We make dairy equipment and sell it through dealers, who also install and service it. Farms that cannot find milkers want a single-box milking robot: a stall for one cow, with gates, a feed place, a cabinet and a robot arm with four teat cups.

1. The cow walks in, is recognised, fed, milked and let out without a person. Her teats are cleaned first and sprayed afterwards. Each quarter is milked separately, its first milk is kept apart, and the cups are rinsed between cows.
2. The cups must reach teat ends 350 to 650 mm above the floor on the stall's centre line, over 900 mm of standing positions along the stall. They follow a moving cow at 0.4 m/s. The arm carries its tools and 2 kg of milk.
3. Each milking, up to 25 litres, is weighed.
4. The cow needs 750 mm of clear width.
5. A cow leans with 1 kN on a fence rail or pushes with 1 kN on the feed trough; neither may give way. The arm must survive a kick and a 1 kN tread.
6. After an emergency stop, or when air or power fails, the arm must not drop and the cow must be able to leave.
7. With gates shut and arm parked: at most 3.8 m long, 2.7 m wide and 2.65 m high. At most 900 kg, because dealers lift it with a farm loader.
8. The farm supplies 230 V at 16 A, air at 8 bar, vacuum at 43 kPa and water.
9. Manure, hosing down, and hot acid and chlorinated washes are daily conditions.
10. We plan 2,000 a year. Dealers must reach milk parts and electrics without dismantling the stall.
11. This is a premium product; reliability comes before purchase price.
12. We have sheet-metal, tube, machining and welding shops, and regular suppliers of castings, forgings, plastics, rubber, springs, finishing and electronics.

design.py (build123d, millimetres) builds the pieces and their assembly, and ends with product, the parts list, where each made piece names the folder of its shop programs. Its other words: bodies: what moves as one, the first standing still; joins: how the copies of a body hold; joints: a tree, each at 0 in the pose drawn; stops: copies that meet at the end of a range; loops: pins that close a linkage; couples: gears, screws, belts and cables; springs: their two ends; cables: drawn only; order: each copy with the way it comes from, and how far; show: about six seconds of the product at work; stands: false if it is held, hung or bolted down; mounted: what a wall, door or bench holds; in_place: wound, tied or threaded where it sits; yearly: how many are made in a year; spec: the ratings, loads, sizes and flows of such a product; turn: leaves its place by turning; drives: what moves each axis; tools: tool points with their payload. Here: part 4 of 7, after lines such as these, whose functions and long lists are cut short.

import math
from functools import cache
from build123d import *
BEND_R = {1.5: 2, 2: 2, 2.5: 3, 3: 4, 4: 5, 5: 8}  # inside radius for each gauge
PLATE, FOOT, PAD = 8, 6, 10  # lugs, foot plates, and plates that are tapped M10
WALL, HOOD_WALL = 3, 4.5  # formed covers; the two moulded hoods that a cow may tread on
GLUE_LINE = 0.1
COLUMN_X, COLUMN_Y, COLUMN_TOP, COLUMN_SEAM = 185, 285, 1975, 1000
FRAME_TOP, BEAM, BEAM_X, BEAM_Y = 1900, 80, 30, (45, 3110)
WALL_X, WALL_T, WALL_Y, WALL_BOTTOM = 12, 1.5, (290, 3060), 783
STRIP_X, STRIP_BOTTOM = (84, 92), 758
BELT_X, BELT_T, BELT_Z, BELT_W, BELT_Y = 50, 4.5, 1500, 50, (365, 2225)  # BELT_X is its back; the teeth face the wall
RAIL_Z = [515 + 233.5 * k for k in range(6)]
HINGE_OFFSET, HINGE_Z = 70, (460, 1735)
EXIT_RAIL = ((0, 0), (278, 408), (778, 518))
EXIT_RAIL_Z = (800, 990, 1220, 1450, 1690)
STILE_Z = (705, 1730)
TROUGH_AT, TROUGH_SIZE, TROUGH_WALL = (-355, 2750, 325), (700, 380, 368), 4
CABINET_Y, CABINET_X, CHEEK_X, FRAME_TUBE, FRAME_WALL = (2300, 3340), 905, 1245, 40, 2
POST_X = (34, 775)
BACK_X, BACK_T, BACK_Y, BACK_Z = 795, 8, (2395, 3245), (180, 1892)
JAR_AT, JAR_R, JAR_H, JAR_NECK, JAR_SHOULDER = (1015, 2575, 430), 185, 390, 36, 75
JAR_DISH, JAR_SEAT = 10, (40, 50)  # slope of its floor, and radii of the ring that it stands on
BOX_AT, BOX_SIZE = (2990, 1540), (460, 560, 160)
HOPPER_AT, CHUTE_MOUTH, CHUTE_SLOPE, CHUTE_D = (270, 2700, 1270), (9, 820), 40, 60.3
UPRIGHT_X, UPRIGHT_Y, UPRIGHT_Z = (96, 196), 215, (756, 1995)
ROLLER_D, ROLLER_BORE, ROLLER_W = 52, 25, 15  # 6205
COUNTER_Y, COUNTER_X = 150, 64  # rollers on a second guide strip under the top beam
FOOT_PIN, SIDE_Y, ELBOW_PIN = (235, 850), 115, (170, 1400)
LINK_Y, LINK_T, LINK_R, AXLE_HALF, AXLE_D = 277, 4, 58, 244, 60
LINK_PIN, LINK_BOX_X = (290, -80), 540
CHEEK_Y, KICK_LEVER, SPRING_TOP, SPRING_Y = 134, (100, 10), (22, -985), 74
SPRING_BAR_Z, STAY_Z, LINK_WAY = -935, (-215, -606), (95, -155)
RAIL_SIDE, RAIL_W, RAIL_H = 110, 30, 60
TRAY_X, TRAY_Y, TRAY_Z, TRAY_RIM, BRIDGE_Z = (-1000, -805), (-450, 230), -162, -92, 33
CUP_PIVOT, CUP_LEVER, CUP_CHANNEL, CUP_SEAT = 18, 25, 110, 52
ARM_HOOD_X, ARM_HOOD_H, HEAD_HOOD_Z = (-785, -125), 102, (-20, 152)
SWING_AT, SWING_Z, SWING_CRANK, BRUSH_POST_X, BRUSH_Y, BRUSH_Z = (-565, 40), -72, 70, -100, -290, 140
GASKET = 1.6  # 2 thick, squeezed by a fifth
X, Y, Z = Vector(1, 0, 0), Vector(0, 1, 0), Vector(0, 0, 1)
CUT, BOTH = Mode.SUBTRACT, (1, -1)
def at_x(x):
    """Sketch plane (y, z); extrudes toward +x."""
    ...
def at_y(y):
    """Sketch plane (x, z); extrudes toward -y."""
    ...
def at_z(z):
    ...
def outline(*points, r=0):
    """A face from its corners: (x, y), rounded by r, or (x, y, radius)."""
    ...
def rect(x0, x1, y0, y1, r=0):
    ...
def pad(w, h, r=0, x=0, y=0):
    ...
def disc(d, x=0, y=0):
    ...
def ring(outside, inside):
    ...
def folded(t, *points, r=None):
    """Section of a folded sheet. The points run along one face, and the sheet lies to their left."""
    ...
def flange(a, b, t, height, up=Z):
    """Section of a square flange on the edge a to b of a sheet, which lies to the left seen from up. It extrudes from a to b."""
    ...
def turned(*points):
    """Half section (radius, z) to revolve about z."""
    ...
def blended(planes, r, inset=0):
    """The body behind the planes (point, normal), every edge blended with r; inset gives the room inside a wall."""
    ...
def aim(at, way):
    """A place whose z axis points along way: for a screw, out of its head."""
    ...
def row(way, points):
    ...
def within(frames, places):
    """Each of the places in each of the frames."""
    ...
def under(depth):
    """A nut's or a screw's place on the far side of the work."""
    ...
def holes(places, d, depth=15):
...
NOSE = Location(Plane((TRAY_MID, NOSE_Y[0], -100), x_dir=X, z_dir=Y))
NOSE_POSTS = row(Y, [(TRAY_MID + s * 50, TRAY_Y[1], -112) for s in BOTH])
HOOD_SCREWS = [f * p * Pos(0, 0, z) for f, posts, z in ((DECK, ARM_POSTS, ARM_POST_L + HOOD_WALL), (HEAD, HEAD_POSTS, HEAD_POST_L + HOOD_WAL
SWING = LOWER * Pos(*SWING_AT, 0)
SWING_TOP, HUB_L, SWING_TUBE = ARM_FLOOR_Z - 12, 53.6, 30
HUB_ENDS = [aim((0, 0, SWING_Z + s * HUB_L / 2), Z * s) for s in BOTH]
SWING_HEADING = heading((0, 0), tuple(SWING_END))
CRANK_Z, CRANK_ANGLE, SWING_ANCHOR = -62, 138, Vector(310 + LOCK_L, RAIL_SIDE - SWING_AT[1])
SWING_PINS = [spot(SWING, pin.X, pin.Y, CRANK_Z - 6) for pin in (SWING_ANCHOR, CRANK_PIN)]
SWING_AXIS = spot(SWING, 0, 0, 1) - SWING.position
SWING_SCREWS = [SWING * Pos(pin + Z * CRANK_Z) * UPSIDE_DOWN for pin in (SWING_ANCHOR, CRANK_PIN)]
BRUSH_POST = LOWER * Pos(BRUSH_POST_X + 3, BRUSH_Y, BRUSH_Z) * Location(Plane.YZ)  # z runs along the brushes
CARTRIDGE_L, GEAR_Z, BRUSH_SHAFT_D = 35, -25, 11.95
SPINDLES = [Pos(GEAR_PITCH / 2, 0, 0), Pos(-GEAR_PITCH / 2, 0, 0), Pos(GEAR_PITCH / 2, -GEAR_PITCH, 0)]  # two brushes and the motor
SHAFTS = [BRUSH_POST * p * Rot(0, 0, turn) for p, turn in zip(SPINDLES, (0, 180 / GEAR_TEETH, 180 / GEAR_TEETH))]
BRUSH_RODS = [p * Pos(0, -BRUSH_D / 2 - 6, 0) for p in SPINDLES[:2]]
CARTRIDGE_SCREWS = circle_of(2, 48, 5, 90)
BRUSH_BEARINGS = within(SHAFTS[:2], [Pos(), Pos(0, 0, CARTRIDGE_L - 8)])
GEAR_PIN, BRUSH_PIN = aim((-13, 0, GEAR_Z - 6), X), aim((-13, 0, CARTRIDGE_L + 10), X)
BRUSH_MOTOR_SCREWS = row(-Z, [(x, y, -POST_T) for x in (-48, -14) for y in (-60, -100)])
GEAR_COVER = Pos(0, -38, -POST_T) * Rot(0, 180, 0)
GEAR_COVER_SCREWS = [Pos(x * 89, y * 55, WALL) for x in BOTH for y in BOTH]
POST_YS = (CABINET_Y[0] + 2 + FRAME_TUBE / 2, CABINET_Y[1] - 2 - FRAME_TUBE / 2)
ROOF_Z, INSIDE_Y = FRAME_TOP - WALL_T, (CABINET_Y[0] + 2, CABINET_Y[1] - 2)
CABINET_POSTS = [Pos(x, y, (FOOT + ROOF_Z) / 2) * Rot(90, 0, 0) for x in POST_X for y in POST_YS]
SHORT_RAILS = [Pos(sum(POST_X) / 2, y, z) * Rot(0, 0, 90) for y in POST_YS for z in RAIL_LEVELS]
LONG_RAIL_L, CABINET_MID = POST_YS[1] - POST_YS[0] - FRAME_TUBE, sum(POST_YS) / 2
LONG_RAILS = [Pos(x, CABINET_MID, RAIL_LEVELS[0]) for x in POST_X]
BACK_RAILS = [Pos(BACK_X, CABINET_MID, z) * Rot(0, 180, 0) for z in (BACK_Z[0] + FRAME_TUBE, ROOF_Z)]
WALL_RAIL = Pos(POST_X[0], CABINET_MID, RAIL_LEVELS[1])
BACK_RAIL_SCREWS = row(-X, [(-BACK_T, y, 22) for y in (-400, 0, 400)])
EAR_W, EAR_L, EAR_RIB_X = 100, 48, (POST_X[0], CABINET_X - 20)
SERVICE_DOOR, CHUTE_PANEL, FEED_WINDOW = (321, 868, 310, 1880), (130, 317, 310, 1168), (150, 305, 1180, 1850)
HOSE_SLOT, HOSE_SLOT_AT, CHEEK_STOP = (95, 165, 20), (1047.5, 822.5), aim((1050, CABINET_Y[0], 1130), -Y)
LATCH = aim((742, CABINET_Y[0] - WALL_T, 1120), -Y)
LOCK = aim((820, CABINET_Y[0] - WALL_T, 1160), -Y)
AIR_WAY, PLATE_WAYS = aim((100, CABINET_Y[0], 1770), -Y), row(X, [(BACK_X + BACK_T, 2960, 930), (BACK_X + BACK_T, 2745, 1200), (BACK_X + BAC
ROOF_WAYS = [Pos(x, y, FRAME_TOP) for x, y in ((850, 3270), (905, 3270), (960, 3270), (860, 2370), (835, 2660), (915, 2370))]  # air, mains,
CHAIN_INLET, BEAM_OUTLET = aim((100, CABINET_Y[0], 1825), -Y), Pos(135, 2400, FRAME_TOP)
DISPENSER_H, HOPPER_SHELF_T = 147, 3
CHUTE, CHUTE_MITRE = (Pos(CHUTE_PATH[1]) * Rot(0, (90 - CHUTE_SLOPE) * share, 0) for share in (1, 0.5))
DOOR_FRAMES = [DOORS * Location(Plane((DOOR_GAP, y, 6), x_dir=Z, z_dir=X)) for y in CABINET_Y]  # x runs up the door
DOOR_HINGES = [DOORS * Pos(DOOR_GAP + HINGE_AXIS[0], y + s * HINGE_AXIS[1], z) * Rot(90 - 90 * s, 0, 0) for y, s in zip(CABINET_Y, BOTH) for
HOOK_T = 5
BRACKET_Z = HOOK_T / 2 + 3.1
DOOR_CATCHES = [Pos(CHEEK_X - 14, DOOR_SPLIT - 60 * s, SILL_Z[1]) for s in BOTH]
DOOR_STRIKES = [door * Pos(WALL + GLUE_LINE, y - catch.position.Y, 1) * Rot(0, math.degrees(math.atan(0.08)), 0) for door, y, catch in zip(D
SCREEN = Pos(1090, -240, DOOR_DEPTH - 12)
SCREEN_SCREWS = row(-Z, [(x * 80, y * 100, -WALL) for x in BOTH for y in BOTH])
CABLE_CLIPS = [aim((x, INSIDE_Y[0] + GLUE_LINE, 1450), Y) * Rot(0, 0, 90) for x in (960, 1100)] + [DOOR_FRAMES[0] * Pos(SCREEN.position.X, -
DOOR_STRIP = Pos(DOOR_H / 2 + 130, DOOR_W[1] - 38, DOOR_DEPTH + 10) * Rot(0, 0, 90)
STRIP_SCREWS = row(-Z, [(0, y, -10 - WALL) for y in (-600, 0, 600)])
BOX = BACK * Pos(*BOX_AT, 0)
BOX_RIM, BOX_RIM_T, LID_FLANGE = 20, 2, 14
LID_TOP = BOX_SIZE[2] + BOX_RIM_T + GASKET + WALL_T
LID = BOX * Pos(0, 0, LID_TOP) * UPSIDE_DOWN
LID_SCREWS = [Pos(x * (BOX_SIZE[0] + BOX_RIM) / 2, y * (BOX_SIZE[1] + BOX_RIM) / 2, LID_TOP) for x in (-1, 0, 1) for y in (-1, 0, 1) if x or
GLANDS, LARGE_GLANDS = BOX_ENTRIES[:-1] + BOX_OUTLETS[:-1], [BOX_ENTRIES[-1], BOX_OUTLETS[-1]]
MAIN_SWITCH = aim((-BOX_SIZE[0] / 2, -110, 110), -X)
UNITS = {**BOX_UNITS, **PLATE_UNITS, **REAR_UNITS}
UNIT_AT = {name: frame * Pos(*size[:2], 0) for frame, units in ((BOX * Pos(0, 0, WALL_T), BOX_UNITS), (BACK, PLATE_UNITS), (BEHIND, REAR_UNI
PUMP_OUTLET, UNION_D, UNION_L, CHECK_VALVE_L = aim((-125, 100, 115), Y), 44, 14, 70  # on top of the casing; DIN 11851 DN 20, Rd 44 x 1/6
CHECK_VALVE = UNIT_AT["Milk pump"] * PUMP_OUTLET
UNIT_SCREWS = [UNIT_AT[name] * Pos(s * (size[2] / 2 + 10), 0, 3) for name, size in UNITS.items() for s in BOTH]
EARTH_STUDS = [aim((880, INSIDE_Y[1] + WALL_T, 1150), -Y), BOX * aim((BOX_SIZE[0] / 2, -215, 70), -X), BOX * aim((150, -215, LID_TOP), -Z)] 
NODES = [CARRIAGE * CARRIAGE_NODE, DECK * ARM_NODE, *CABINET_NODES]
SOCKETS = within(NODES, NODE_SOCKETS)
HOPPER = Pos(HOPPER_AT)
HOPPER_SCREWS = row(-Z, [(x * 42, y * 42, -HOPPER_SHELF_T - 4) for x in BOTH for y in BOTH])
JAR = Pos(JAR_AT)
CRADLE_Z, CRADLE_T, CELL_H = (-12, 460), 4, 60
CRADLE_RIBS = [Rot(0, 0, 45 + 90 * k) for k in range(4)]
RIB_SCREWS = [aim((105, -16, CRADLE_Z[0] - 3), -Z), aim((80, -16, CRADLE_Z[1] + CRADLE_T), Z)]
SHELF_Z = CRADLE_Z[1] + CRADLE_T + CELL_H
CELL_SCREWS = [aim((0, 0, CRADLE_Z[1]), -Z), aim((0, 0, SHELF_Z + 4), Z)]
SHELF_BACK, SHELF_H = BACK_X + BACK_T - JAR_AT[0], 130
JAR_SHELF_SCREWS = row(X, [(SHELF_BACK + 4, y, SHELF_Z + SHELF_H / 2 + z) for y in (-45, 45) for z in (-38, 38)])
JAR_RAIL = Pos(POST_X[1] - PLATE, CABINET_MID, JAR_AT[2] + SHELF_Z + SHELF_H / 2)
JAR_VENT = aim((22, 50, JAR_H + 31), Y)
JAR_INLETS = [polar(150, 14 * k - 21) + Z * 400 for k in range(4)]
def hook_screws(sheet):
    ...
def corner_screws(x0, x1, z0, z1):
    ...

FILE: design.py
@cache
def make_box_frame(z, t, hole):
    """The box's rim, or the gasket that lies on it."""
    width, height, _ = BOX_SIZE
    with BuildPart() as frame:
        extrude(at_z(z) * pad(width + 2 * BOX_RIM, height + 2 * BOX_RIM, 6), t)
        extrude(at_z(z) * pad(width - 4, height - 4, 2), t, mode=CUT)
        holes(LID_SCREWS, hole)
    return frame.part


@cache
def make_box_lid():
    """Drawn face down; its flanges stiffen it and keep spray off the gasket."""
    x, y = (side / 2 + BOX_RIM for side in BOX_SIZE[:2])
    with BuildPart() as lid:
        extrude(pad(2 * x, 2 * y), WALL_T)
        for a, b in (((-x + 1, -y), (x - 1, -y)), ((x, -y + 1), (x, y - 1)), ((x - 1, y), (-x + 1, y)), ((-x, y - 1), (-x, -y + 1))):
            extrude(flange((*a, 0), (*b, 0), WALL_T, LID_FLANGE), math.dist(a, b))
        holes(within(LID.inverse() * BOX, LID_SCREWS), 5.5)
        holes([LID.inverse() * EARTH_STUDS[2]], 5)
    return lid.part


@cache
def make_main_switch():
    """Its neck goes through a 22.5 hole from inside; the wall's outer face is at z = 0."""
    with BuildPart() as switch:
        extrude(at_z(-WALL_T) * pad(48, 48, 4), -50)
        extrude(at_z(-WALL_T) * disc(22), 12)
        extrude(pad(20, 7, 2), 30)
    return switch.part


@cache
def make_unit(name):
    """A bought unit on its foot plate, which has a screw at each end."""
    width, height, depth = UNITS[name][2:]
    with BuildPart() as unit:
        extrude(pad(width + 36, min(height, 60), 4), 3)
        if name == "Milk pump":
            extrude(pad(width - 40, 100, 6), 50)
            extrude(at_x(-width / 2 + 20) * disc(height, 0, 115), width)
            extrude(at_x(-width / 2 - 50) * disc(130, 0, 115), 50)
            extrude(at_x(-width / 2 - 90) * disc(50, 0, 115), 110)
            extrude(at_y(125) * pad(110, 90, 8, 10, 115), 60)
            extrude(Plane(PUMP_OUTLET) * disc(28), -45)
            extrude(Plane(PUMP_OUTLET) * disc(UNION_D), -UNION_L)
        elif name == "Milk valves":
            extrude(pad(width - 20, 30, 4), depth - 30)
            for x in (-80, 0, 80):
                extrude(at_y(height / 2 + 30) * disc(62, x, depth - 35), height + 30)
        elif name in ("Air tank", "Sanitary trap"):
            r = depth / 2 - 5
            extrude(pad(width - 30, 60, 4), 30)
            revolve(at_z(r + 10) * outline((0, -height / 2), (r, -height / 2, 0.7 * r), (r, height / 2, 0.7 * r), (0, height / 2)), Axis((0, 0, r + 10), Y))
        elif name == "Vacuum gauge":
            extrude(pad(width, height, 6), depth)
            extrude(at_z(depth) * disc(84), 26)
        else:
            extrude(pad(width, height, 4), depth)
            extrude(at_z(depth) * pad(width - 12, height / 3, 2), 4)
        holes([Pos(s * (width / 2 + 10), 0, 0) for s in BOTH], 5.5, 4)
    return unit.part


@cache
def make_check_valve():
    """Its union nut screws onto the pump's outlet. It keeps the risers' milk, and the drain's air, out of the jar's vacuum"""
    r = UNION_D / 2
    with BuildPart() as valve:
        revolve(turned((r, 2 - UNION_L), (r + 5, 2 - UNION_L), (r + 5, 6), (r, 8), (r, CHECK_VALVE_L - 22, 6), (10, CHECK_VALVE_L - 12), (10, CHECK_VALVE_L), (0, CHECK_VALVE_L), (0, 0), (r, 0)))
    return valve.part


def hopper_body(inset=0):
    funnel = [(way * s * 75, way * s - Z * 0.25) for way in (X, Y) for s in BOTH]
    return blended([((0, 0, 0), -Z), ((0, 0, 560), Z), *funnel], 25, inset)


@cache
def make_hopper():
    with BuildPart() as hopper:
        add(hopper_body())
        add(hopper_body(TROUGH_WALL), mode=CUT)
        holes([Pos(), Pos(0, 0, 560)], 50)
        holes(HOPPER_SCREWS, 7, 15)
    return hopper.part


@cache
def make_hopper_shelf():
    """A channel that stands out from a rail of the frame, and carries the full hopper"""
    start = POST_X[0] + FRAME_TUBE / 2 - HOPPER_AT[0]
    with BuildPart() as shelf:
        extrude(at_x(start) * folded(HOPPER_SHELF_T, (85, -FRAME_TUBE), (85, 0), (-85, 0), (-85, -FRAME_TUBE)), 85 - start)
        Hole(30)
        holes(HOPPER_SCREWS, 5.5)
    return shelf.part


@cache
def make_feed_dispenser():
    """Hangs under the hopper's shelf; motor and auger turn inside the bought unit"""
    with BuildPart() as dispenser:
        extrude(pad(130, 130, 12), -4)
        extrude(disc(84), -DISPENSER_H)
        extrude(at_x(0) * disc(70, 0, -80), 170)
        holes(HOPPER_SCREWS, 5.5)
    return dispenser.part

@cache
def make_jar():
    """With its lid, four inlets for hoses of 14 bore, an outlet and a vacuum spigot for hoses of 25 bore, and a spigot for the pump's vent.
    Its dished floor bears the vacuum and drains into the outlet."""
    (near, far), fall = JAR_SEAT, math.tan(math.radians(JAR_DISH))
    with BuildPart() as jar:
        revolve(turned((9.5, -45), (12.5, -45), (14, (14 - near) * fall), (near, 0), (far, 0), (JAR_R, (JAR_R - far) * fall, 70),
                       (JAR_R, JAR_H + 15 - JAR_SHOULDER, 90), (JAR_NECK, JAR_H + 15), (JAR_NECK, JAR_H + 50), (0, JAR_H + 50), (0, JAR_H + 45),
                       (31, JAR_H + 45), (31, JAR_H + 11), (JAR_R - 5, JAR_H - 63, 85), (JAR_R - 5, 5 + (JAR_R - 5 - near) * fall, 65), (9.5, 5 + (9.5 - near) * fall)))
        for inlet in JAR_INLETS:
            extrude(Plane(inlet) * disc(22), -62)
            extrude(Plane(inlet) * ring(24, 14.5), -20, mode=CUT)
            extrude(Plane(inlet) * disc(10), -85, mode=CUT)
        extrude(at_y(62) * disc(25, 0, JAR_H + 31), 30)
        extrude(at_y(62) * disc(18, 0, JAR_H + 31), 40, mode=CUT)
        extrude(Plane(JAR_VENT) * disc(7), -24)
        extrude(Plane(JAR_VENT) * disc(3), -34, mode=CUT)
    return jar.part


@cache
def make_jar_collar():
    fall = 18 * JAR_SHOULDER / (JAR_R - JAR_NECK)
    with BuildPart() as collar:
        revolve(turned((JAR_NECK, JAR_H + 15), (JAR_NECK + 18, JAR_H + 15 - fall), (JAR_NECK + 18, JAR_H + 17 - fall), (JAR_NECK + 4, JAR_H + 18), (JAR_NECK, JAR_H + 18)))
    return collar.part


@cache
def make_jar_clip():
    """Grips the edge of a rib and cushions the glass; the rib lies below y = 0."""
    with BuildPart() as clip:
        extrude(at_y(6) * rect(JAR_R + 0.3, JAR_R + 20, -30, 30, 1), 15)
        extrude(at_y(0) * rect(JAR_R + 4, JAR_R + 21, -31, 31), 3, mode=CUT)
        for y in (6, -5):
            for z in (-21, -7, 7, 21):
                extrude(at_y(y) * pad(14, 11, 1, JAR_R + 10, z), 4, mode=CUT)
    return clip.part


@cache
def make_cradle_rib():
    """One of four plates round the jar; a tab at each end takes a ring."""
    reach = BEND_R[3] + 3
    low, high, out = CRADLE_Z[0] - reach, CRADLE_Z[1] - reach, JAR_R + 38
    with BuildPart() as rib:
        extrude(at_y(0) * outline((85, low), (140, low, 10), (JAR_R + 4, 40, 40), (JAR_R + 4, JAR_H - 55, 80), (60, JAR_H + 15, 20), (60, high), (100, high),
                                  (100, JAR_H + 32, 10), (out, JAR_H - 35, 90), (out, 15, 60), (160, low - 36, 30), (85, low - 36, 8)), 3)
        for x0, z in ((85, low), (60, high)):
            extrude(at_x(x0) * folded(3, (0, z), (0, z + reach), (-30, z + reach)), 40)
        holes(RIB_SCREWS, 6.6)
    return rib.part


@cache
def make_cradle_ring(top):
    with BuildPart() as plate:
        extrude(at_z(CRADLE_Z[top]) * disc(200 if top else 250), CRADLE_T if top else FOOT)
        holes([Pos(0, 0, CRADLE_Z[top])], 9 if top else 70)
        holes(within(CRADLE_RIBS, RIB_SCREWS[top]), 6.6 if top else 6)
    return plate.part


@cache
def make_load_cell():
    with BuildPart() as cell:
        extrude(at_y(15) * rect(-28, 28, 0, CELL_H, 3), 30)
        for s in BOTH:
            extrude(at_y(15) * pad(50, 4, 0, 9 * s, CELL_H / 2 + 11 * s), 30, mode=CUT)
        holes([Pos(), Pos(0, 0, CELL_H)], 8, 14)
    return cell.part


@cache
def make_jar_shelf():
    with BuildPart() as shelf:
        extrude(at_y(80) * folded(4, (SHELF_BACK, SHELF_Z + SHELF_H), (SHELF_BACK, SHELF_Z), (35, SHELF_Z)), 160)
        holes(CELL_SCREWS[1:], 9)
        holes(JAR_SHELF_SCREWS, 9)
    return shelf.part


@cache
def make_shelf_gusset():
    x, z = SHELF_BACK + 4, SHELF_Z + 4
    with BuildPart() as gusset:
        extrude(at_y(1.5) * outline((x, z + 7), (x + 7, z), (30, z), (30, z + 12, 6), (x + 12, z + SHELF_H - 8, 6), (x, z + SHELF_H - 8)), 3)
    return gusset.part


@cache
def make_shelf_pad():
    """Behind the back plate; it leads the jar's weight into a rail of the frame"""
    with BuildPart() as plate:
        extrude(at_x(SHELF_BACK - BACK_T) * pad(125, 110, 6, 0, SHELF_Z + SHELF_H / 2), -PLATE)
        holes(JAR_SHELF_SCREWS, 8, 25)
    return plate.part


# ------------------------------------------------------------------ hose clamps

HOSE_D, SLEEVE_L, SKID = 19, 30, (88, 72, 3.4)
HOSE_BUNDLE = [(x * 10.5, y * 10.5) for x in BOTH for y in BOTH]
HANGER_DROP, HANGER_T = 58, 4
HOSE_HANGER = Location(Plane(Vector(OUTRIGGER_PATH[2]) * 0.85 + Vector(OUTRIGGER_PATH[1]) * 0.15, x_dir=Vector(OUTRIGGER_PATH[2]) - Vector(OUTRIGGER_PATH[1]), z_dir=Y)) * Pos(0, HANGER_DROP, 0)


def bundle(at, way):
    """A place on the hose bundle: z points toward the cabinet, and x stays level."""
    return Location(Plane(at, z_dir=way, x_dir=Vector(way).cross(Z)))


HOSE_CLAMPS = [bundle((1055, 1930, 580), (0, 1, 0.52)), bundle((1062, 1760, 502), (0, 1, 0.38))]
ANCHOR, ANCHOR_SIZE, ANCHOR_PITCH = Pos(HOSE_SLOT_AT[0], 2350, 890), (124, 30, 22), 21
ANCHOR_SEATS = [ANCHOR_PITCH * (k - 1.5) for k in range(4)]
ANCHOR_SCREWS = row(-Z, [(52 * s, 0, -ANCHOR_SIZE[2]) for s in BOTH])


@cache
def make_hose_hanger():
    """Carries the hose bundle under the outrigger."""
    with BuildPart() as hanger:
        extrude(at_z(-HANGER_T / 2) * outline((-14, 11 - HANGER_DROP), (14, 11 - HANGER_DROP), (32, -24, 14), (32, 32, 20), (-32, 32, 20), (-32, -24, 14)), HANGER_T)
        for x, y in HOSE_BUNDLE:
            extrude(disc(HOSE_D + 4.6, x, y), HANGER_T, both=True, mode=CUT)
        Hole(10)
    return hanger.part


@cache
def make_anchor_plate():
    """On the inside of the cheek, over the hoses' slot"""
    length, width, height = ANCHOR_SIZE
    with BuildPart() as plate:
        extrude(at_z(height) * rect(-length / 2, length / 2, INSIDE_Y[0] - ANCHOR.position.Y, width / 2), FOOT)
        holes(ANCHOR_SCREWS, 6, 60)
    return plate.part


@cache
def make_anchor_block():
    """Two of them grip the four milk hoses, so that the arm's pull doesn't reach the weighed jar"""
    length, width, height = ANCHOR_SIZE
    with BuildPart() as block:
        extrude(pad(length, width), height)
        holes(row(Y, [(x, 0, 0) for x in ANCHOR_SEATS]), HOSE_D - 0.5, width)
        holes(ANCHOR_SCREWS, 6.6, 50)
    return block.part


@cache
def make_hose_sleeve():
    """Grips the four milk hoses in the hanger."""
    with BuildPart() as sleeve:
        for x, y in HOSE_BUNDLE:
            extrude(disc(HOSE_D + 5, x, y), SLEEVE_L, taper=0.6)
        for x, y in HOSE_BUNDLE:
            extrude(disc(HOSE_D - 0.5, x, y), SLEEVE_L, taper=-0.5, mode=CUT)
    return sleeve.part


@cache
def make_hose_clamp():
    """Keeps the four milk hoses in a bundle; its two cheeks slide over the floor."""
    length, height, t = SKID
    with BuildPart() as clamp:
        for s in BOTH:
            extrude(pad(t, height, 0, s * 21.6, -4), length / 2, taper=0.6)
        extrude(at_x(-40) * outline((-height, 0), (4 - height / 2 - 8, 0), (4, length / 2, 8), (height / 2 - 6, length / 2, 8), (height / 2 - 4, 0), (height, 0), (height, length), (-height, length)), 80, mode=CUT)
        for x, y in HOSE_BUNDLE:
            extrude(disc(HOSE_D + 4.5, x, y), SLEEVE_L / 2, taper=0.6)
        for x, y in HOSE_BUNDLE:
            extrude(disc(HOSE_D - 0.5, x, y), SLEEVE_L / 2, taper=-0.5, mode=CUT)
        mirror(about=Plane.XY)
    return clamp.part

# ------------------------------------------------------------------ where each piece stands

AT = {
    "Cabinet foot": [Pos(0, POST_YS[0], 0), Pos(0, POST_YS[1], FOOT) * UPSIDE_DOWN],
    "Foot rib": [Pos(x, y, FOOT) * turn for y, turn in ((CABINET_Y[0], Pos()), (INSIDE_Y[1] + WALL_T, HALF_TURN)) for x in EAR_RIB_X],
    "Cabinet post": CABINET_POSTS,
    "Short rail": SHORT_RAILS,
    "Long rail": LONG_RAILS + [JAR_RAIL, Pos(POST_X[0], CABINET_MID, HOPPER_AT[2] - FRAME_TUBE / 2)],
    "Back rail": BACK_RAILS,
    "Wall rail": [WALL_RAIL],
    "Bolt rail": [Pos(POST_X[0], BOLT_Y, BOLT_Z)],
    "Bolt guide": [BOLT],
    "Rail sleeve": within(CABINET_BOLTS, Pos(0, 0, -BEAM - WALL_T - FRAME_TUBE)),
    "Nut plate": [Pos(0, INSIDE_Y[0] + PLATE, 0)] + [Pos(0, COLUMN_Y - 3, 0)],
    "Chute": [CHUTE],
    "Shelf pad": [JAR],
    "Hopper shelf": [HOPPER],
    "Anchor plate": [ANCHOR],
    "Roof grommet": ROOF_WAYS,
    "Air grommet": [AIR_WAY],
    "Large grommet": [CHAIN_INLET, BEAM_OUTLET],
    "Edge trim": [aim((HOSE_SLOT_AT[0], CABINET_Y[0], HOSE_SLOT_AT[1]), -Y)],
    "Earth stud": EARTH_STUDS,
    "Earth lug": within(EARTH_STUDS, Pos(0, 0, WALL_T)),
    "Earth nut": within(EARTH_STUDS, Pos(0, 0, 2 * WALL_T)),
    "Clinch nut": within(corner_screws(*SERVICE_DOOR) + corner_screws(*CHUTE_PANEL), under(WALL_T + 2)) + within(within(DECK * ARM_NODE, NODE_SCREWS), under(WALL + GASKET + 3))
        + within(within(CUP_FRAMES, CUP_UNIT_SCREWS), under(5)) + within(within(BOX, LID_SCREWS), under(LID_TOP - BOX_SIZE[2])),
    "Cylinder lug": GATE_SHOULDERS[::2],
    "Cover strap": [Pos(0, 0, z) for z in STRAP_Z],
    "Belt web": [Pos(0, 0, BELT_Z + z) for z in (-BELT_LUG_H / 2, BELT_LUG_H / 2 - BELT_LUG_T)],
    "Rinse head": RINSE_HEADS,
    "Rinse jet": RINSE_HEADS,
    "Jet nut": within(RINSE_HEADS, under(2)),
    "Jet union": within(RINSE_HEADS, under(16)),
    "Arch pad": ARCH_FLANGES,
    "Beam sleeve": within(COLUMN_BOLTS + CABINET_BOLTS, Pos(0, 0, -BEAM)),
    "Lifting eye": [Pos(BEAM_X, y, FRAME_TOP) for y in (BEAM_Y[0], BEAM_Y[1] + PLATE)],
    "Ridge rail": [RIDGE * Rot(0, 180, 0)],
    "Beam end": [Pos(0, y, 0) for y in (COLUMN_Y + FOOT, CABINET_Y[0])],
    "Rib": RIBS,
    "Rib bracket": RIB_BRACKETS,
    "Guide strip": [Pos(), Pos(COUNTER_X - WALL_BOTTOM, -80, FRAME_TOP + STRIP_X[0]) * Rot(0, 90, 0)],
    "Upper fascia": FASCIAS,
    "Lower fascia": [Pos(0, WALL_Y[0] + (LOWER_FASCIA_L + 0.5) * k, 0) for k in range(2)],
    "Short fascia": [Pos(0, CHUTE_GAP[1], 0)],
    "Belt lug": BELT_LUGS,
    "Buffer lug": BUFFERS,
    "Wear strip": [Pos(WEAR_STRIP_AT)],
    "Beam grommet": BEAM_WAYS,
    "Long cable sleeve": within(ARCH_FLANGES, FLANGE_WAY * Pos(0, 0, -FOOT)),
    "Beam bolt": BEAM_BOLTS,
    "Column bolt": COLUMN_BOLTS,
    "Cabinet bolt": CABINET_BOLTS,
    "Cabinet nut": within(CABINET_BOLTS, under(BEAM + WALL_T + FRAME_TUBE)),
    "Red panel": PANELS,
    "Panel stud": within(PANELS, PANEL_STUDS),
    "Panel nut": within(within(PANELS, PANEL_STUDS), Pos(0, 0, 2 * WALL_T)),
    "Carriage foot": [CARRIAGE],
    "Keeper pad": within(within(CARRIAGE, KEEPER_BOLTS), under(FOOT + FOOT_T)),
    "Upright": within(CARRIAGE, UPRIGHTS),
    "Upright gusset": [CARRIAGE * Pos(160, 0, UPRIGHT_Z[0] + FOOT_H) * turn * Pos(0, UPRIGHT_Y - 3, 0) for turn in (Pos(), HALF_TURN)],
    "Elbow bar": [CARRIAGE * Pos(FOOT_X[0] + FRAME_TUBE / 2, 0, ELBOW_PIN[1])],
    "Drive plate": [CARRIAGE],
    "Axle tube": [UPPER * Rot(90, 0, 0)] + [HANGING * Rot(90, 0, 0)],
    "Carriage head": [CARRIAGE],
    "Foot lug": within(CARRIAGE, fork(SIDE_Y) + fork(-SIDE_Y)),
    "Elbow lug": within(CARRIAGE, fork(0)),
    "Node plate": [CARRIAGE],
    "Roller stud": HEAD_STUDS,
    "Counter stud": COUNTER_STUDS,
    "Roller inner ring": ROLLERS,
    "Roller outer ring": ROLLERS,
    "Roller bolt": within(HEAD_STUDS, Pos(0, 0, HEAD_T)),
    "Counter bolt": within(COUNTER_STUDS, under(COUNTER_L + ROLLER_W + 3)),
    "Roller washer": within(HEAD_STUDS, under(STUD_L + ROLLER_W)) + within(COUNTER_STUDS, under(COUNTER_L + ROLLER_W)),
    "Roller nut": within(HEAD_STUDS, under(STUD_L + ROLLER_W + 3)) + within(COUNTER_STUDS, Pos(0, 0, HEAD_T)),
    "Roller spacer": within(CARRIAGE, FOOT_STUDS),
    "Foot stud": within(CARRIAGE, FOOT_STUDS),
    "Stud bolt": within(CARRIAGE, FOOT_STUD_BOLTS),
    "Idler": within(CARRIAGE, IDLERS),
    "Idler bearing inner ring": IDLER_BEARINGS,
    "Idler bearing outer ring": IDLER_BEARINGS,
    "Idler sleeve": within(within(CARRIAGE, IDLERS), Pos(0, 0, 10)),
    "Idler spacer": within(within(CARRIAGE, IDLERS), Pos(0, 0, IDLER_H)),
    "Idler bolt": within(within(CARRIAGE, IDLERS), UPSIDE_DOWN),
    "Idler nut": within(within(CARRIAGE, IDLERS), Pos(0, 0, IDLER_H + IDLER_GAP + PLATE) * Rot(0, 0, 30)),
    "Carriage motor": [CARRIAGE * DRIVE * Pos(0, 0, PLATE)],
    "Carriage motor shaft": [CARRIAGE * DRIVE * Pos(0, 0, PLATE)],
    "Pulley": [CARRIAGE * DRIVE],
    "Pulley screw": [CARRIAGE * DRIVE * PULLEY_SCREW],
    "Belt loop": [CARRIAGE * Pos(0, 0, BELT_Z - BELT_W / 2)],
    "Motor screw": within(CARRIAGE, DRIVE_SCREWS),
    "Chain grommet": within(CARRIAGE, UPRIGHT_WAYS[0]) + [HANGING * CABLE_WAY],
    "Small grommet": within(CARRIAGE, UPRIGHT_WAYS[1]) + [HANGING * RINSE_WAY] + within(HEAD, TRAY_WAYS),
    "Node gasket": within(NODES, Pos(0, 0, -GASKET)),
    "Node cover": NODES,
    "Node socket": SOCKETS,
    "Socket nut": within(SOCKETS, under(2.5)),
    "Node plug": [socket for k, socket in enumerate(SOCKETS) if k not in SPARE_SOCKETS],
    "Socket cap": [SOCKETS[k] for k in SPARE_SOCKETS],
    "Gland": within(BOX, GLANDS),
    "Gland nut": within(within(BOX, GLANDS), under(WALL_T)),
    "Node board": within(NODES, NODE_BOARD),
    "Board screw": within(NODES, NODE_BOARD_SCREWS),
    "Keeper": [CARRIAGE],
    "Keeper bolt": within(CARRIAGE, KEEPER_BOLTS),
    "Buffer": BUFFERS,
    "Belt shoe": BELT_ENDS,
    "Tension nut": within(BELT_LUGS, TENSION_NUTS),
    "Tension bolt": within(BELT_ENDS, TENSION_BOLT),
    "Belt clamp": BELT_ENDS,
    "Clamp screw": within(BELT_ENDS, CLAMP_SCREWS),
    "Pivot bearing inner ring": PIVOT_BEARINGS,
    "Pivot bearing outer ring": PIVOT_BEARINGS,
    "Link side": within(UPPER, LINK_SIDES),
    "Link box": [UPPER * Pos(LINK_BOX_X, 0, 0)],
    "Link bar": [UPPER * Pos(LINK_PIN[0], 0, 20)],
    "Link boss": within(within(UPPER, PIVOT_PINS), Pos(0, 0, -LINK_T - PLATE)),
    "Link deck": [UPPER],
    "Link lug": within(UPPER, fork(SIDE_Y) + fork(SHORT_BAR_Y, BAR_GAP)),
    "Pivot pin": within(UPPER, PIVOT_PINS),
    "Pivot screw": within(within(UPPER, PIVOT_PINS), PIVOT_SCREWS),
    "Hanging channel": [HANGING],
    "Bar lug": within(HANGING, fork(LONG_BAR_Y, BAR_GAP)),
    "Upper stay": [HANGING],
    "Lower stay": [HANGING],
    "Trunnion lug": within(HANGING, fork(0, 2 * TRUNNION_Y)),
    "Kick cheek": within(HANGING, fork(0, 2 * CHEEK_Y)),
    "Spring bar": [HANGING * Pos(SPRING_TOP[0], 0, SPRING_BAR_Z)],
    "Spring lug": within(HANGING, SPRING_FORKS),
    "Kick stop": [KICK_STOP],
    "Kick buffer": within(KICK_STOP, KICK_BUFFERS),
    "Sensor tab": [KICK_SENSOR],
    "Kick sensor": [KICK_SENSOR],
    "Sensor nut": within(KICK_SENSOR * Pos(0, 0, SENSOR_TAB_Z + FOOT), [Pos(), under(FOOT)]),
    "Outrigger": [HANGING],
    "Hose hanger": [HANGING * HOSE_HANGER],
    "Shield bracket": [HEAD],
    "Tube plug": [HANGING * aim(OUTRIGGER_PATH[2], Vector(OUTRIGGER_PATH[2]) - Vector(OUTRIGGER_PATH[1]))],
    "Hose sleeve": [HANGING * HOSE_HANGER * Pos(0, 0, -SLEEVE_L / 2)],
    "Elbow actuator": [toward(*ELBOW_PINS, Y)],
    "Elbow actuator rod": [toward(*ELBOW_PINS[::-1], Y)],
    "Small pin": within(HANGING, TRUNNION_PINS + KICK_PINS) + GATE_PINS,
    "Pin screw": within(within(HANGING, TRUNNION_PINS + KICK_PINS) + GATE_PINS, SMALL_PIN_SCREWS),
    "Shoulder actuator": [toward(*SHOULDER_PINS, Y)],
    "Shoulder actuator rod": [toward(*SHOULDER_PINS[::-1], Y)],
    "Short bar": BARS[0:1],
    "Bar bush": BAR_BUSHES,
    "Long bar": BARS[1:2],
    "Balance cylinder": [toward(*BALANCE_PINS, Y)],
    "Balance cylinder rod": [toward(*BALANCE_PINS[::-1], Y)],
    "Head washer": [head for head, _ in ROD_BOLTS + BAR_BOLTS],
    "Rod bolt": [head * Pos(0, 0, -FORK_W) for head, _ in ROD_BOLTS],
    "Bar bolt": [head * Pos(0, 0, -BAR_FORK_W) for head, _ in BAR_BOLTS],
    "Nut washer": [nut for _, nut in ROD_BOLTS + BAR_BOLTS] + [BOLT * Pos(0, 0, BOLT_TAIL - BOLT_WASHER)],
    "Pin nut": [nut * Pos(0, 0, 2.5) for _, nut in ROD_BOLTS + BAR_BOLTS],
    "Kick tube": [LOWER * aim(-Y * KICK_TUBE_L / 2, Y)],
    "Kick lever": within(KICK, SPRING_FORKS),
    "Arm rail": [LOWER * Pos(0, s * RAIL_SIDE, 0) for s in BOTH],
    "Stop plate": [LOWER * Pos(STOP_X, s * RAIL_SIDE, RAIL_H / 2) for s in BOTH],
    "Arm floor": [DECK],
    "Swing bracket": [SWING],
    "Swing post": [SWING * Pos(SWING_ANCHOR + Z * ARM_FLOOR_Z) * UPSIDE_DOWN],
    "Hood clip": within(LOWER, HOOD_CLIPS),
    "Arm post": within(DECK, ARM_POSTS),
    "Head tray": [HEAD],
    "Tray bow": [HEAD],
    "Tray front": [HEAD * Pos(0, TRAY_Y[1], 0)],
    "Bulkhead": [HEAD * Pos(0, BULKHEAD_Y + FOOT, 0)],
    "Nose post": within(HEAD, NOSE_POSTS),
    "Bridge": [HEAD],
    "Head post": within(HEAD, HEAD_POSTS),
    "Bush": within(LOWER, KICK_ENDS) + within(SWING, HUB_ENDS) + within([ENTRY, EXIT], HINGE_ENDS),
    "Floor trim": [DECK * Pos(*FLOOR_WAY_AT, 0)],
    "Shut-off valve": within(DECK, SHUT_OFFS),
    "Foremilk cup": within(DECK, FOREMILK_CUPS),
    "Float": within(within(DECK, FOREMILK_CUPS), Pos(0, 0, 28)),
    "Foremilk lid": within(within(DECK, FOREMILK_CUPS), Pos(0, 0, 66)),
    "Milk sensor": [DECK * MILK_SENSOR],
    "Vacuum buffer": [DECK * VACUUM_BUFFER],
    "Lead splitter": [DECK * SPLITTER],
    "Vent valve": [DECK * VENT_VALVE],
    "Deck screw": within(DECK, DECK_SCREWS) + within(HEAD, BRIDGE_SCREWS[2:]),
    "Cord cylinder": within(HEAD, CORD_CYLINDERS),
    "Cord cylinder rod": within(HEAD, CORD_CYLINDERS),
    "Cord cylinder nut": within(within(HEAD, CORD_CYLINDERS), Pos(0, 0, FOOT)),
    "Sheave": within(within(HEAD, CORD_CYLINDERS), aim((0, 0, ROD_SHEAVE), X)) + within(CUP_FRAMES, CHANNEL_HOLES[0]),
    "Sheave pin": within(within(HEAD, CORD_CYLINDERS), aim((-8, 0, ROD_SHEAVE), X)),
    "Cup channel": CUP_FRAMES,
    "Cup holder": within(CUP_FRAMES, Pos(0, 0, CUP_PIVOT)),
    "Tilt cylinder": within(CUP_FRAMES, toward(*TILT_PINS, X)),
    "Tilt cylinder rod": within(CUP_FRAMES, toward(*TILT_PINS[::-1], X)),
    "Lever pin": within(CUP_FRAMES, LEVER_PIN),
    "Channel pin": CHANNEL_PINS,
    "Channel nut": within(CHANNEL_PINS, UPSIDE_DOWN),
    "Channel screw": within(CUP_FRAMES, CUP_UNIT_SCREWS),
    "Laser riser": [HEAD * RISER],
    "Laser": [HEAD * LASER],
    "Pulsator": [HEAD * PULSATOR],
    "Laser screw": within(HEAD, BRIDGE_SCREWS[:2]),
    "Spray nozzle": [HEAD * NOZZLE],
    "Nozzle nut": [HEAD * NOZZLE * under(3)],

    "Swing hub": [SWING * Pos(0, 0, SWING_Z - HUB_L / 2)],
    "Swing arm": [SWING * Rot(0, 0, SWING_HEADING)],
    "Swing crank": [SWING * Rot(0, 0, CRANK_ANGLE)],
    "Brush post": [BRUSH_POST],
    "Brush rod": within(BRUSH_POST, BRUSH_RODS),
    "Cartridge": within(BRUSH_POST, SPINDLES[:2]),
    "Brush bearing inner ring": BRUSH_BEARINGS,
    "Brush bearing outer ring": BRUSH_BEARINGS,
    "Cartridge screw": within(within(BRUSH_POST, SPINDLES[:2]), CARTRIDGE_SCREWS),
    "Brush shaft": SHAFTS[:2],
    "Brush motor": [BRUSH_POST],
    "Brush motor shaft": SHAFTS[2:],
    "Brush gear": SHAFTS,
    "Gear pin": within(SHAFTS, GEAR_PIN),
    "Brush spacer": within(SHAFTS[:2], Pos(0, 0, CARTRIDGE_L)),
    "Brush": SHAFTS[:2],
    "Brush pin": within(SHAFTS[:2], BRUSH_PIN),
    "Gear cover": [BRUSH_POST * GEAR_COVER],
    "Hub screw": [SWING * Pos(0, 0, SWING_TOP) * UPSIDE_DOWN],
    "Hub nut": [DECK * Pos(*SWING_AT, 0)],
    "Swing cylinder": [toward(*SWING_PINS, SWING_AXIS)],
    "Swing cylinder rod": [toward(*SWING_PINS[::-1], SWING_AXIS)],
    "Eye screw": SWING_SCREWS,
    "Gas spring": [toward(a, b, Y) for a, b in SPRING_PINS],
    "Gas spring rod": [toward(b, a, Y) for a, b in SPRING_PINS],
    "Spring head washer": [head for head, _ in SPRING_BOLTS],
    "Spring bolt": [head * Pos(0, 0, -SPRING_FORK_W) for head, _ in SPRING_BOLTS],
    "Spring nut": [nut for _, nut in SPRING_BOLTS],
    "Brush rinser": [HEAD],
    "Brush shield": [HEAD],
    "Shield screw": within(HEAD, SHIELD_SCREWS),
    "Cup shell": CUP_SHELLS,
    "Liner": within(CUP_SHELLS, Pos(0, 0, -LINER_HEAD)),
    "Cup base": CUP_BASES,
    "Arm hood": [LOWER * Pos(0, 0, RAIL_H / 2)],
    "Head hood": [HEAD * Pos(TRAY_MID, 0, HEAD_HOOD_Z[0])],
    "Nose": [HEAD * NOSE],
    "Hood washer": HOOD_SCREWS,
    "Hood screw": within(HOOD_SCREWS, Pos(0, 0, 1.6)),
    "Arm cover": [HANGING * COVER],
    "Pod": [HANGING * COVER * Pos(0, 0, COVER_FLOOR + GLUE_LINE)],
    "Long cover post": within(HANGING, LONG_POSTS),
    "Short cover post": within(HANGING, SHORT_POSTS),
    "Stop label": [HANGING * COVER * STOP],
    "Stop button": [HANGING * COVER * STOP * Pos(0, 0, 1)] + [CHEEK_STOP * Pos(0, 0, 4)],
    "Button nut": [HANGING * COVER * STOP * Pos(0, 0, 1) * under(WALL + 1)] + [CHEEK_STOP * Pos(0, 0, 4) * under(6), BOX * MAIN_SWITCH],
    "Arm cap": [HANGING * COVER],
    "Control box": [BOX],
    "Gland plate": [BOX],
    "Box top": [BOX * HALF_TURN],
    "Box rim": [BOX],
    "Box gasket": [BOX],
    "Plate grommet": PLATE_WAYS,
    "Mains gland": within(BOX, LARGE_GLANDS),
    "Mains gland nut": within(within(BOX, LARGE_GLANDS), under(WALL_T)),
    "Main switch": [BOX * MAIN_SWITCH],
    "Drive supply": [UNIT_AT["Drive supply"]],
    "Control supply": [UNIT_AT["Control supply"]],
    "Contactor": [UNIT_AT["Contactor"]],
    "Controller": [UNIT_AT["Controller"]],
    "Safety relay": [UNIT_AT["Safety relay"]],
    "Stop contactor": [UNIT_AT["Stop contactor"]],
    "Mains breaker": [UNIT_AT["Mains breaker"]],
    "Brake chopper": [UNIT_AT["Brake chopper"]],
    "Auger relay": [UNIT_AT["Auger relay"]],
    "Pump starter": [UNIT_AT["Pump starter"]],
    "Terminal strip": [UNIT_AT["Terminal strip"]],
    "Valve terminal": [UNIT_AT["Valve terminal"]],
    "Air service unit": [UNIT_AT["Air service unit"]],
    "Dump valve": [UNIT_AT["Dump valve"]],
    "Balance regulator": [UNIT_AT["Balance regulator"]],
    "Vacuum gauge": [UNIT_AT["Vacuum gauge"]],
    "Sanitary trap": [UNIT_AT["Sanitary trap"]],
    "Milk pump": [UNIT_AT["Milk pump"]],
    "Check valve": [CHECK_VALVE],
    "Milk valves": [UNIT_AT["Milk valves"]],
    "Wash valves": [UNIT_AT["Wash valves"]],
    "Air tank": [UNIT_AT["Air tank"]],
    "Feed dispenser": [HOPPER * Pos(0, 0, -HOPPER_SHELF_T)],
    "Unit screw": UNIT_SCREWS[:-2] + within(NODES, NODE_SCREWS) + within(BRUSH_POST, BRUSH_MOTOR_SCREWS),
    "Rear unit screw": UNIT_SCREWS[-2:] + within(DOOR_FRAMES[0] * SCREEN, SCREEN_SCREWS),
    "Hopper": [HOPPER],
    "Rivet nut": within(within(HOPPER, HOPPER_SCREWS), Pos(0, 0, -HOPPER_SHELF_T - 4)) + DOOR_CATCHES + within(within(DOOR_FRAMES[1] * DOOR_STRIP, STRIP_SCREWS), Pos(0, 0, -WALL))
        + within(COLUMN_COVER_SCREWS, Pos(0, 0, -4)) + within(SIGN_SCREWS, Pos(0, 0, -3)) + within(within([EXIT * Pos(0, 0, z) for z in EXIT_RAIL_Z[:4]], BLIND_SCREWS), Pos(0, 0, -WALL))
        + within(within(TROUGH * TROUGH_FACE, READER_SCREWS), Pos(0, 0, -14)) + within(CANOPY_SCREWS, Pos(0, 0, -WALL)) + within(within(RIB_BRACKETS, RIB_END_SCREWS), Pos(0, 0, -3))
        + [TROUGH * TROUGH_FACE * PLATE_SCREW * Pos(0, 0, -2)],
    "Hopper screw": within(HOPPER, HOPPER_SCREWS),
    "Plate screw": within(BACK_RAILS, BACK_RAIL_SCREWS) + within(HANGING, POST_SCREWS) + within(within(JAR, CRADLE_RIBS), RIB_SCREWS[1]),
    "Box lid": [LID],
    "Lid screw": within(BOX, LID_SCREWS),
    "Cradle ring": [JAR],
    "Jar pad": [JAR * Pos(0, 0, -6)],
    "Jar": [JAR],
    "Jar collar": [JAR],
    "Cradle rib": within(JAR, CRADLE_RIBS),
    "Jar clip": within(within(JAR, CRADLE_RIBS), Pos(0, 0, 110)),
    "Cradle top": [JAR],
    "Load cell": [JAR * Pos(0, 0, CRADLE_Z[1] + CRADLE_T)],
    "Cell screw": within(JAR, CELL_SCREWS),
    "Rib screw": within(within(JAR, CRADLE_RIBS), RIB_SCREWS[0]),
    "Cradle nut": within(within(JAR, CRADLE_RIBS), RIB_SCREWS[1] * under(CRADLE_T + 3)),
    "Jar shelf": [JAR],
    "Shelf gusset": [JAR * Pos(0, 72 * s, 0) for s in BOTH],
    "Shelf screw": within(JAR, JAR_SHELF_SCREWS),
    "Latch": [LATCH],
    "Door lock": [LOCK],
    "Latch nut": within([LATCH, LOCK], under(WALL_T)),
    "Panel screw": corner_screws(*SERVICE_DOOR) + corner_screws(*CHUTE_PANEL) + within(DOOR_HINGES[:2], hook_screws(2)) + within(DOOR_HINGES[2:], hook_screws(WALL_T))
        + within(BRUSH_POST * GEAR_COVER, GEAR_COVER_SCREWS),
    "Feed window": [aim((sum(FEED_WINDOW[:2]) / 2, CABINET_Y[0] - GLUE_LINE, sum(FEED_WINDOW[2:]) / 2), -Y)],
    "Stop collar": [CHEEK_STOP],
    "Door catch": DOOR_CATCHES,
    "Catch screw": within(DOOR_CATCHES, Pos(0, 0, 16)),
    "Narrow door": DOOR_FRAMES[0:1],
    "Door bracket": within(DOOR_HINGES, Pos(0, 0, BRACKET_Z)),
    "Door strike": DOOR_STRIKES,
    "Screen": [DOOR_FRAMES[0] * SCREEN],
    "Cable clip": CABLE_CLIPS,
    "Hinge bolt": within(DOOR_HINGES, Pos(0, 0, BRACKET_Z + 1.7)),
    "Hinge washer": within(DOOR_HINGES, Pos(0, 0, HOOK_T / 2)),
    "Hinge hook": DOOR_HINGES,
    "Hinge nut": within(DOOR_HINGES, under(HOOK_T / 2)),
    "Wide door": DOOR_FRAMES[1:2],
    "Door strip": [DOOR_FRAMES[1] * DOOR_STRIP],
    "Cover screw": COLUMN_COVER_SCREWS + within(RIB_BRACKETS, RIB_END_SCREWS) + within(DOOR_FRAMES[1] * DOOR_STRIP, STRIP_SCREWS) + SIGN_SCREWS
        + within([EXIT * Pos(0, 0, z) for z in EXIT_RAIL_Z[:4]], BLIND_SCREWS) + CANOPY_SCREWS + [TROUGH * TROUGH_FACE * PLATE_SCREW],
    "Post foot": FENCE_POSTS,
    "Fence post": FENCE_POSTS,
    "Fence rail": FENCE_RAILS[:4] + FENCE_RAILS[5:],
    "Sign rail": FENCE_RAILS[4:5],
    "Arch flange": ARCH_FLANGES,
    "Hinge lug": GATE_LUGS,
    "Flange bolt": within(ARCH_FLANGES, FLANGE_BOLTS),
    "Short cable sleeve": within([FENCE_POSTS[0] * SENSOR_WAY, FENCE_POSTS[1] * HINGE_WAY], UPSIDE_DOWN) + [CAMERA * CAMERA_WAY]
        + within([EXIT * HANGER_WAY, TROUGH * TROUGH_WAY, TROUGH * TROUGH_FACE * READER_WAY * Pos(0, 0, -2)], UPSIDE_DOWN),
    "Sign": [SIGN],
    "Cow sensor": FENCE_POSTS[:1],
    "Sensor screw": within(FENCE_POSTS[0], SENSOR_SCREWS),
    "Entry loop": [ENTRY],
    "Entry rail": [ENTRY * Pos(0, 0, z) for z in RAIL_Z[1:5]],
    "Hinge tube": within([ENTRY, EXIT], Pos(0, 0, HINGE_Z[0])),
    "Entry sleeve": [ENTRY_POST],
    "Entry post": [ENTRY_POST],
    "Exit rail": [EXIT * Pos(0, 0, z) for z in EXIT_RAIL_Z[:4]],
    "Exit top rail": [EXIT * Pos(0, 0, EXIT_RAIL_Z[4])],
    "Exit stile": [EXIT * Pos(*EXIT_RAIL[2], STILE_Z[0])],
    "Trough hanger": [EXIT],
    "Trough shelf": [SHELF],
    "Inner shelf rib": [SHELF],
    "Outer shelf rib": [SHELF],
    "Exit post": [EXIT_POST],
    "Stile plug": [EXIT * aim((*EXIT_RAIL[2], z), way) for z, way in zip(STILE_Z, (-Z, Z))],
    "Hanger plug": [EXIT * aim(end, Vector(end) - Vector(HANGER_PATH[1])) for end in HANGER_PATH[::2]],
    "Blind": [EXIT],
    "Trough": [TROUGH],
    "Bowl plate": [TROUGH],
    "Trough post": within(within(TROUGH, TROUGH_SCREWS), Pos(0, 0, -SHELF_T - BOWL_Z - BOWL_PLATE[2])),
    "Trough plate": [TROUGH * TROUGH_FACE],
    "Tag reader": [TROUGH * TROUGH_FACE],
    "Reader screw": within(TROUGH * TROUGH_FACE, READER_SCREWS),
    "Trough screw": within(TROUGH, TROUGH_SCREWS),
    "Entry cylinder": GATE_CYLINDERS[0:1],
    "Entry cylinder rod": GATE_RODS[0:1],
    "Exit cylinder": GATE_CYLINDERS[1:2],
    "Exit cylinder rod": GATE_RODS[1:2],
    "Gate screw": GATE_SHOULDERS,
    "Gate bolt": [BOLT * Pos(0, 0, BOLT_TAIL)],
    "Bolt bush": [BOLT * Pos(0, 0, z) for z in (GUIDE_L - SLIDE_L, BOLT_TAIL)],
    "Bolt spring": [BOLT * Pos(0, 0, BOLT_TAIL + SLIDE_L)],
    "Bolt cylinder": [BOLT],
    "Bolt cylinder rod": [BOLT],
    "Camera stalk": [STALK],
    "Camera plate": [CAMERA],
    "Camera": [CAMERA],
    "Camera screw": within(CAMERA, CAMERA_SCREWS),
    "Leg sleeve": within(LEG_BOLTS, Pos(0, 0, -BEAM)),
    "Leg bolt": LEG_BOLTS,
    "Leg nut": within(LEG_BOLTS, under(BEAM)),
    "Hose clamp": HOSE_CLAMPS,
    "Anchor block": [ANCHOR, ANCHOR * UPSIDE_DOWN],
    "Anchor screw": within(ANCHOR, ANCHOR_SCREWS),
}


def every(*items):
    """Names of copies: a piece stands for all of its own, (piece, first, last) for a run of them."""
    runs = [item if isinstance(item, tuple) else (item, 1, len(AT.get(item, [0]))) for item in items]
    return [f"{run[0]}-{k}" for run in runs for k in range(run[1], run[-1] + 1)]


def place_of(copy):
    piece, number = copy.rsplit("-", 1)
    return AT.get(piece, [Pos()])[int(number) - 1]


def xyz(vector):
    return [round(v, 12) + 0.0 for v in Vector(vector)]


def along(place, way):
    return (place * Pos(way)).position - place.position


def threaded(d, start, end, pitch=None, male=True, place=Pos()):
    pitch = pitch or {5: 0.8, 6: 1, 8: 1.25, 10: 1.5, 12: 1.75, 16: 2}[d]
    return [{"male": male, "d": d, "pitch": pitch, "from": xyz(spot(place, 0, 0, start)), "to": xyz(spot(place, 0, 0, end))}]


def tapped(d, places, start, end):
    return [thread for place in places for thread in threaded(d, start, end, male=False, place=place)]


def made(name, material="stainless steel 304", finish="stainless steel", **more):
    return {name: {"folder": name.lower().replace(" ", "_"), "material": material, "finish": finish, **more}}


def bought(name, sold_as, finish="stainless steel", material=None, grams=None, **more):
    return {name: {"bought": sold_as, "finish": finish, **({"material": material, "grams": grams} if grams else {}), **more}}


def joined(how, one, *others):
    return [[copy, one, how] for copy in every(*others)]


def paired(how, these, those):
    return [[a, b, how] for a, b in zip(every(*these), every(*those), strict=True)]


def put(way, travel, *items):
    """One step for each copy, which comes along an axis of its own place."""
    return [{"put": [copy], "from": xyz(along(place_of(copy), way)), "travel": travel} for copy in every(*items)]


def bring(way, travel, *items):
    """One step for all, which come along a way in the robot's frame."""
    return [{"put": every(*items), "from": xyz(way), "travel": travel}]


def lead(path, *items):
    """One step with several straight moves, from its place outward."""
    return [{"put": every(*items), "path": [xyz(move) for move in path]}]


def first(*items):
    return [{"put": every(*items)}]


def bench(name, way, travel, *steps):
    """A group that is built aside, and then brought in; without a travel, way is a path."""
    return [{"group": name, "steps": sum(steps, [])}, {"put": [f"@{name}"], **({"from": xyz(way), "travel": travel} if travel else {"path": [xyz(move) for move in way]} if way else {})}]


def hinge(name, on, moves, place, axis=Z, **more):
    return {"name": name, "type": "hinge", "on": on, "moves": moves, "at": xyz(place.position), "axis": xyz(along(place, axis)), **more}


def slide(name, on, moves, at, way, **more):
    return {"name": name, "type": "slide", "on": on, "moves": moves, "at": xyz(at), "axis": xyz(Vector(way).normalized()), **more}


FOUR = range(1, 5)
SPRING_BOLT_SET = ("Spring head washer", "Spring bolt", "Spring nut")
STRUTS = [  # barrel, rod, the bodies that they are pinned to, both pins and their axis
    ("shoulder actuator", "shoulder rod", "upper link", "carriage", *SHOULDER_PINS, Y),
    ("elbow actuator", "elbow rod", "hanging link", "carriage", *ELBOW_PINS, Y),
    ("balance cylinder", "balance rod", "short bar", "carriage", *BALANCE_PINS, Y),
    *[(f"gas spring {k}", f"spring rod {k}", "hanging link", "lower arm", *pins, Y) for k, pins in enumerate(SPRING_PINS, 1)],
    ("swing cylinder", "swing rod", "lower arm", "brush arm", *SWING_PINS, SWING_AXIS),
    *[(f"tilt cylinder {k}", f"tilt rod {k}", "lower arm", f"holder {k}", *[spot(frame, *pin) for pin in TILT_PINS], along(HEAD, X)) for k, frame in zip(FOUR, CUP_FRAMES)],
    *[(f"{gate} cylinder", f"{gate} rod", "frame", f"{gate} gate", *pins, Z) for gate, pins in zip(("entry", "exit"), GATE_PINS_AT)]]
RED, RED_PAINT, RED_RUBBER, GREY, DARK, BLACK, WHITE = "#c8102e plastic", "#c8102e paint", "#c8102e rubber", "#8d9194 plastic", "#2b2d30 plastic", "black plastic", "white plastic"

# ------------------------------------------------------------------ cables, hoses and air lines

# Supply rails
#   230 V 16 A    mains cord through the roof, terminal strip, main switch, breaker: both supplies and, through its starter, the milk pump (550 W, 3.5 A);
#                 box, lid and cabinet each have an earth stud, and the pump is earthed through its cable
#   48 V 42 A     drive supply (63 A for 3 s), contactor, brake chopper, cable chain: carriage motor, shoulder and elbow actuator (400 W each; 24 A together
#                 at rated load, limited to 60 A); each has its drive, encoder and brake output built in, on one hybrid cable of 6 mm2 with CAN
#   24 V 10 A     control supply, fused at the terminal strip: controller, safety relay, screen, regulator, camera, cow sensor, tag reader, cabinet bus
#   24 V switched from the same supply through the stop contactor: dump valve, valve terminal, arm bus, auger relay (feed dispenser) and the pump starter's coil;
#                 the controller's outputs work relay and starter
#   Arm bus       4 A (its fuse, and the rating of the M12 plugs) and CAN: carriage node (balance pressure), arm node (four milk valves, vent valve, kick sensor), milk sensor, brush motor (1.7 A), pulsator, laser;
#                 the pulsator's block also holds the valves of swing, tilt and cord cylinders, and reads the swing's end switches
#   Cabinet bus   4 A and CAN: one node for wash valves and vacuum transmitter, one for milk valves, and the load cell, which has its own amplifier;
#                 like each bus, it has 120 ohm in the controller and in its last unit
#   End switches  of entry gate, exit gate and gate bolt: to the inputs of the valve terminal
#   Stop buttons  two break contacts each, in series to the safety relay, which drops both contactors and so cuts every drive: the brakes close, brushes, auger
#                 and pump stop, and the dump valve vents the cylinders: the bolt's spring draws it back, both gates go free, and the rod lock of the
#                 swing cylinder holds the brush arm where it is; only the balance air stays trapped
#   Air 8 bar     service unit: balance regulator and tank, balance cylinder at 5.1 bar at half stroke; through the dump valve: milk valves, valve terminal, gates, bolt and arm
#   Milk          jar, pump, non-return valve, three divert valves: to the tank, to the separation buckets (also the wash return), or to the drain, which is
#                 the lowest point of both risers; a vent from under the non-return valve to the jar's neck lets the casing fill by gravity
#   Vacuum 43 kPa one circuit through sanitary trap, jar and milk hoses to the cups, one through the arm's buffer to the pulsator
#   Water, spray  through the wash valves to brush rinser and spray nozzle
# Vacuum, air, water, teat spray and the rinse heads' water come from the central unit, which stands apart and is left out.

LEAD, AIR, MILK, PIPE, EARTH = "black rubber", RED, "#efe9dc plastic", "stainless steel", "#8fb81e plastic"
SITES = {
    "stall": ("frame", Pos()), "box": ("frame", BOX), "carriage": ("carriage", CARRIAGE), "upper": ("upper link", UPPER), "hanging": ("hanging link", HANGING),
    "lower": ("lower arm", LOWER), "deck": ("lower arm", DECK), "head": ("lower arm", HEAD * Pos(TRAY_MID, 0, 0)), "swing": ("brush arm", SWING), "brushes": ("brush arm", BRUSH_POST),
    "shoulder": ("shoulder actuator", toward(*SHOULDER_PINS, Y)), "elbow": ("elbow actuator", toward(*ELBOW_PINS, Y)), "balance": ("balance cylinder", toward(*BALANCE_PINS, Y)),
    "swing cylinder": ("swing cylinder", toward(*SWING_PINS, SWING_AXIS)), "entry": ("entry cylinder", GATE_CYLINDERS[0]), "exit": ("exit cylinder", GATE_CYLINDERS[1]),
    "gate": ("exit gate", Pos()), "reader": ("exit gate", TROUGH * TROUGH_FACE), "screen": ("narrow door", DOOR_FRAMES[0] * SCREEN), "rinser": ("hanging link", HEAD)}


def via(site, x, y, z, way):
    body, frame = SITES[site] if isinstance(site, str) else site
    return [body, xyz(spot(frame, x, y, z)), xyz(along(frame, Vector(way).normalized()))]


def cable(d, finish, *points):
    return {"d": d, "finish": finish, "through": [via(*point) for point in points]}


def backward(points):
    return [(*point[:4], -Vector(point[4])) for point in points[::-1]]


def through_gland(place):
    return [("box", *spot(place, 0, 0, z), along(place, Z)) for z in (-8, 28)]
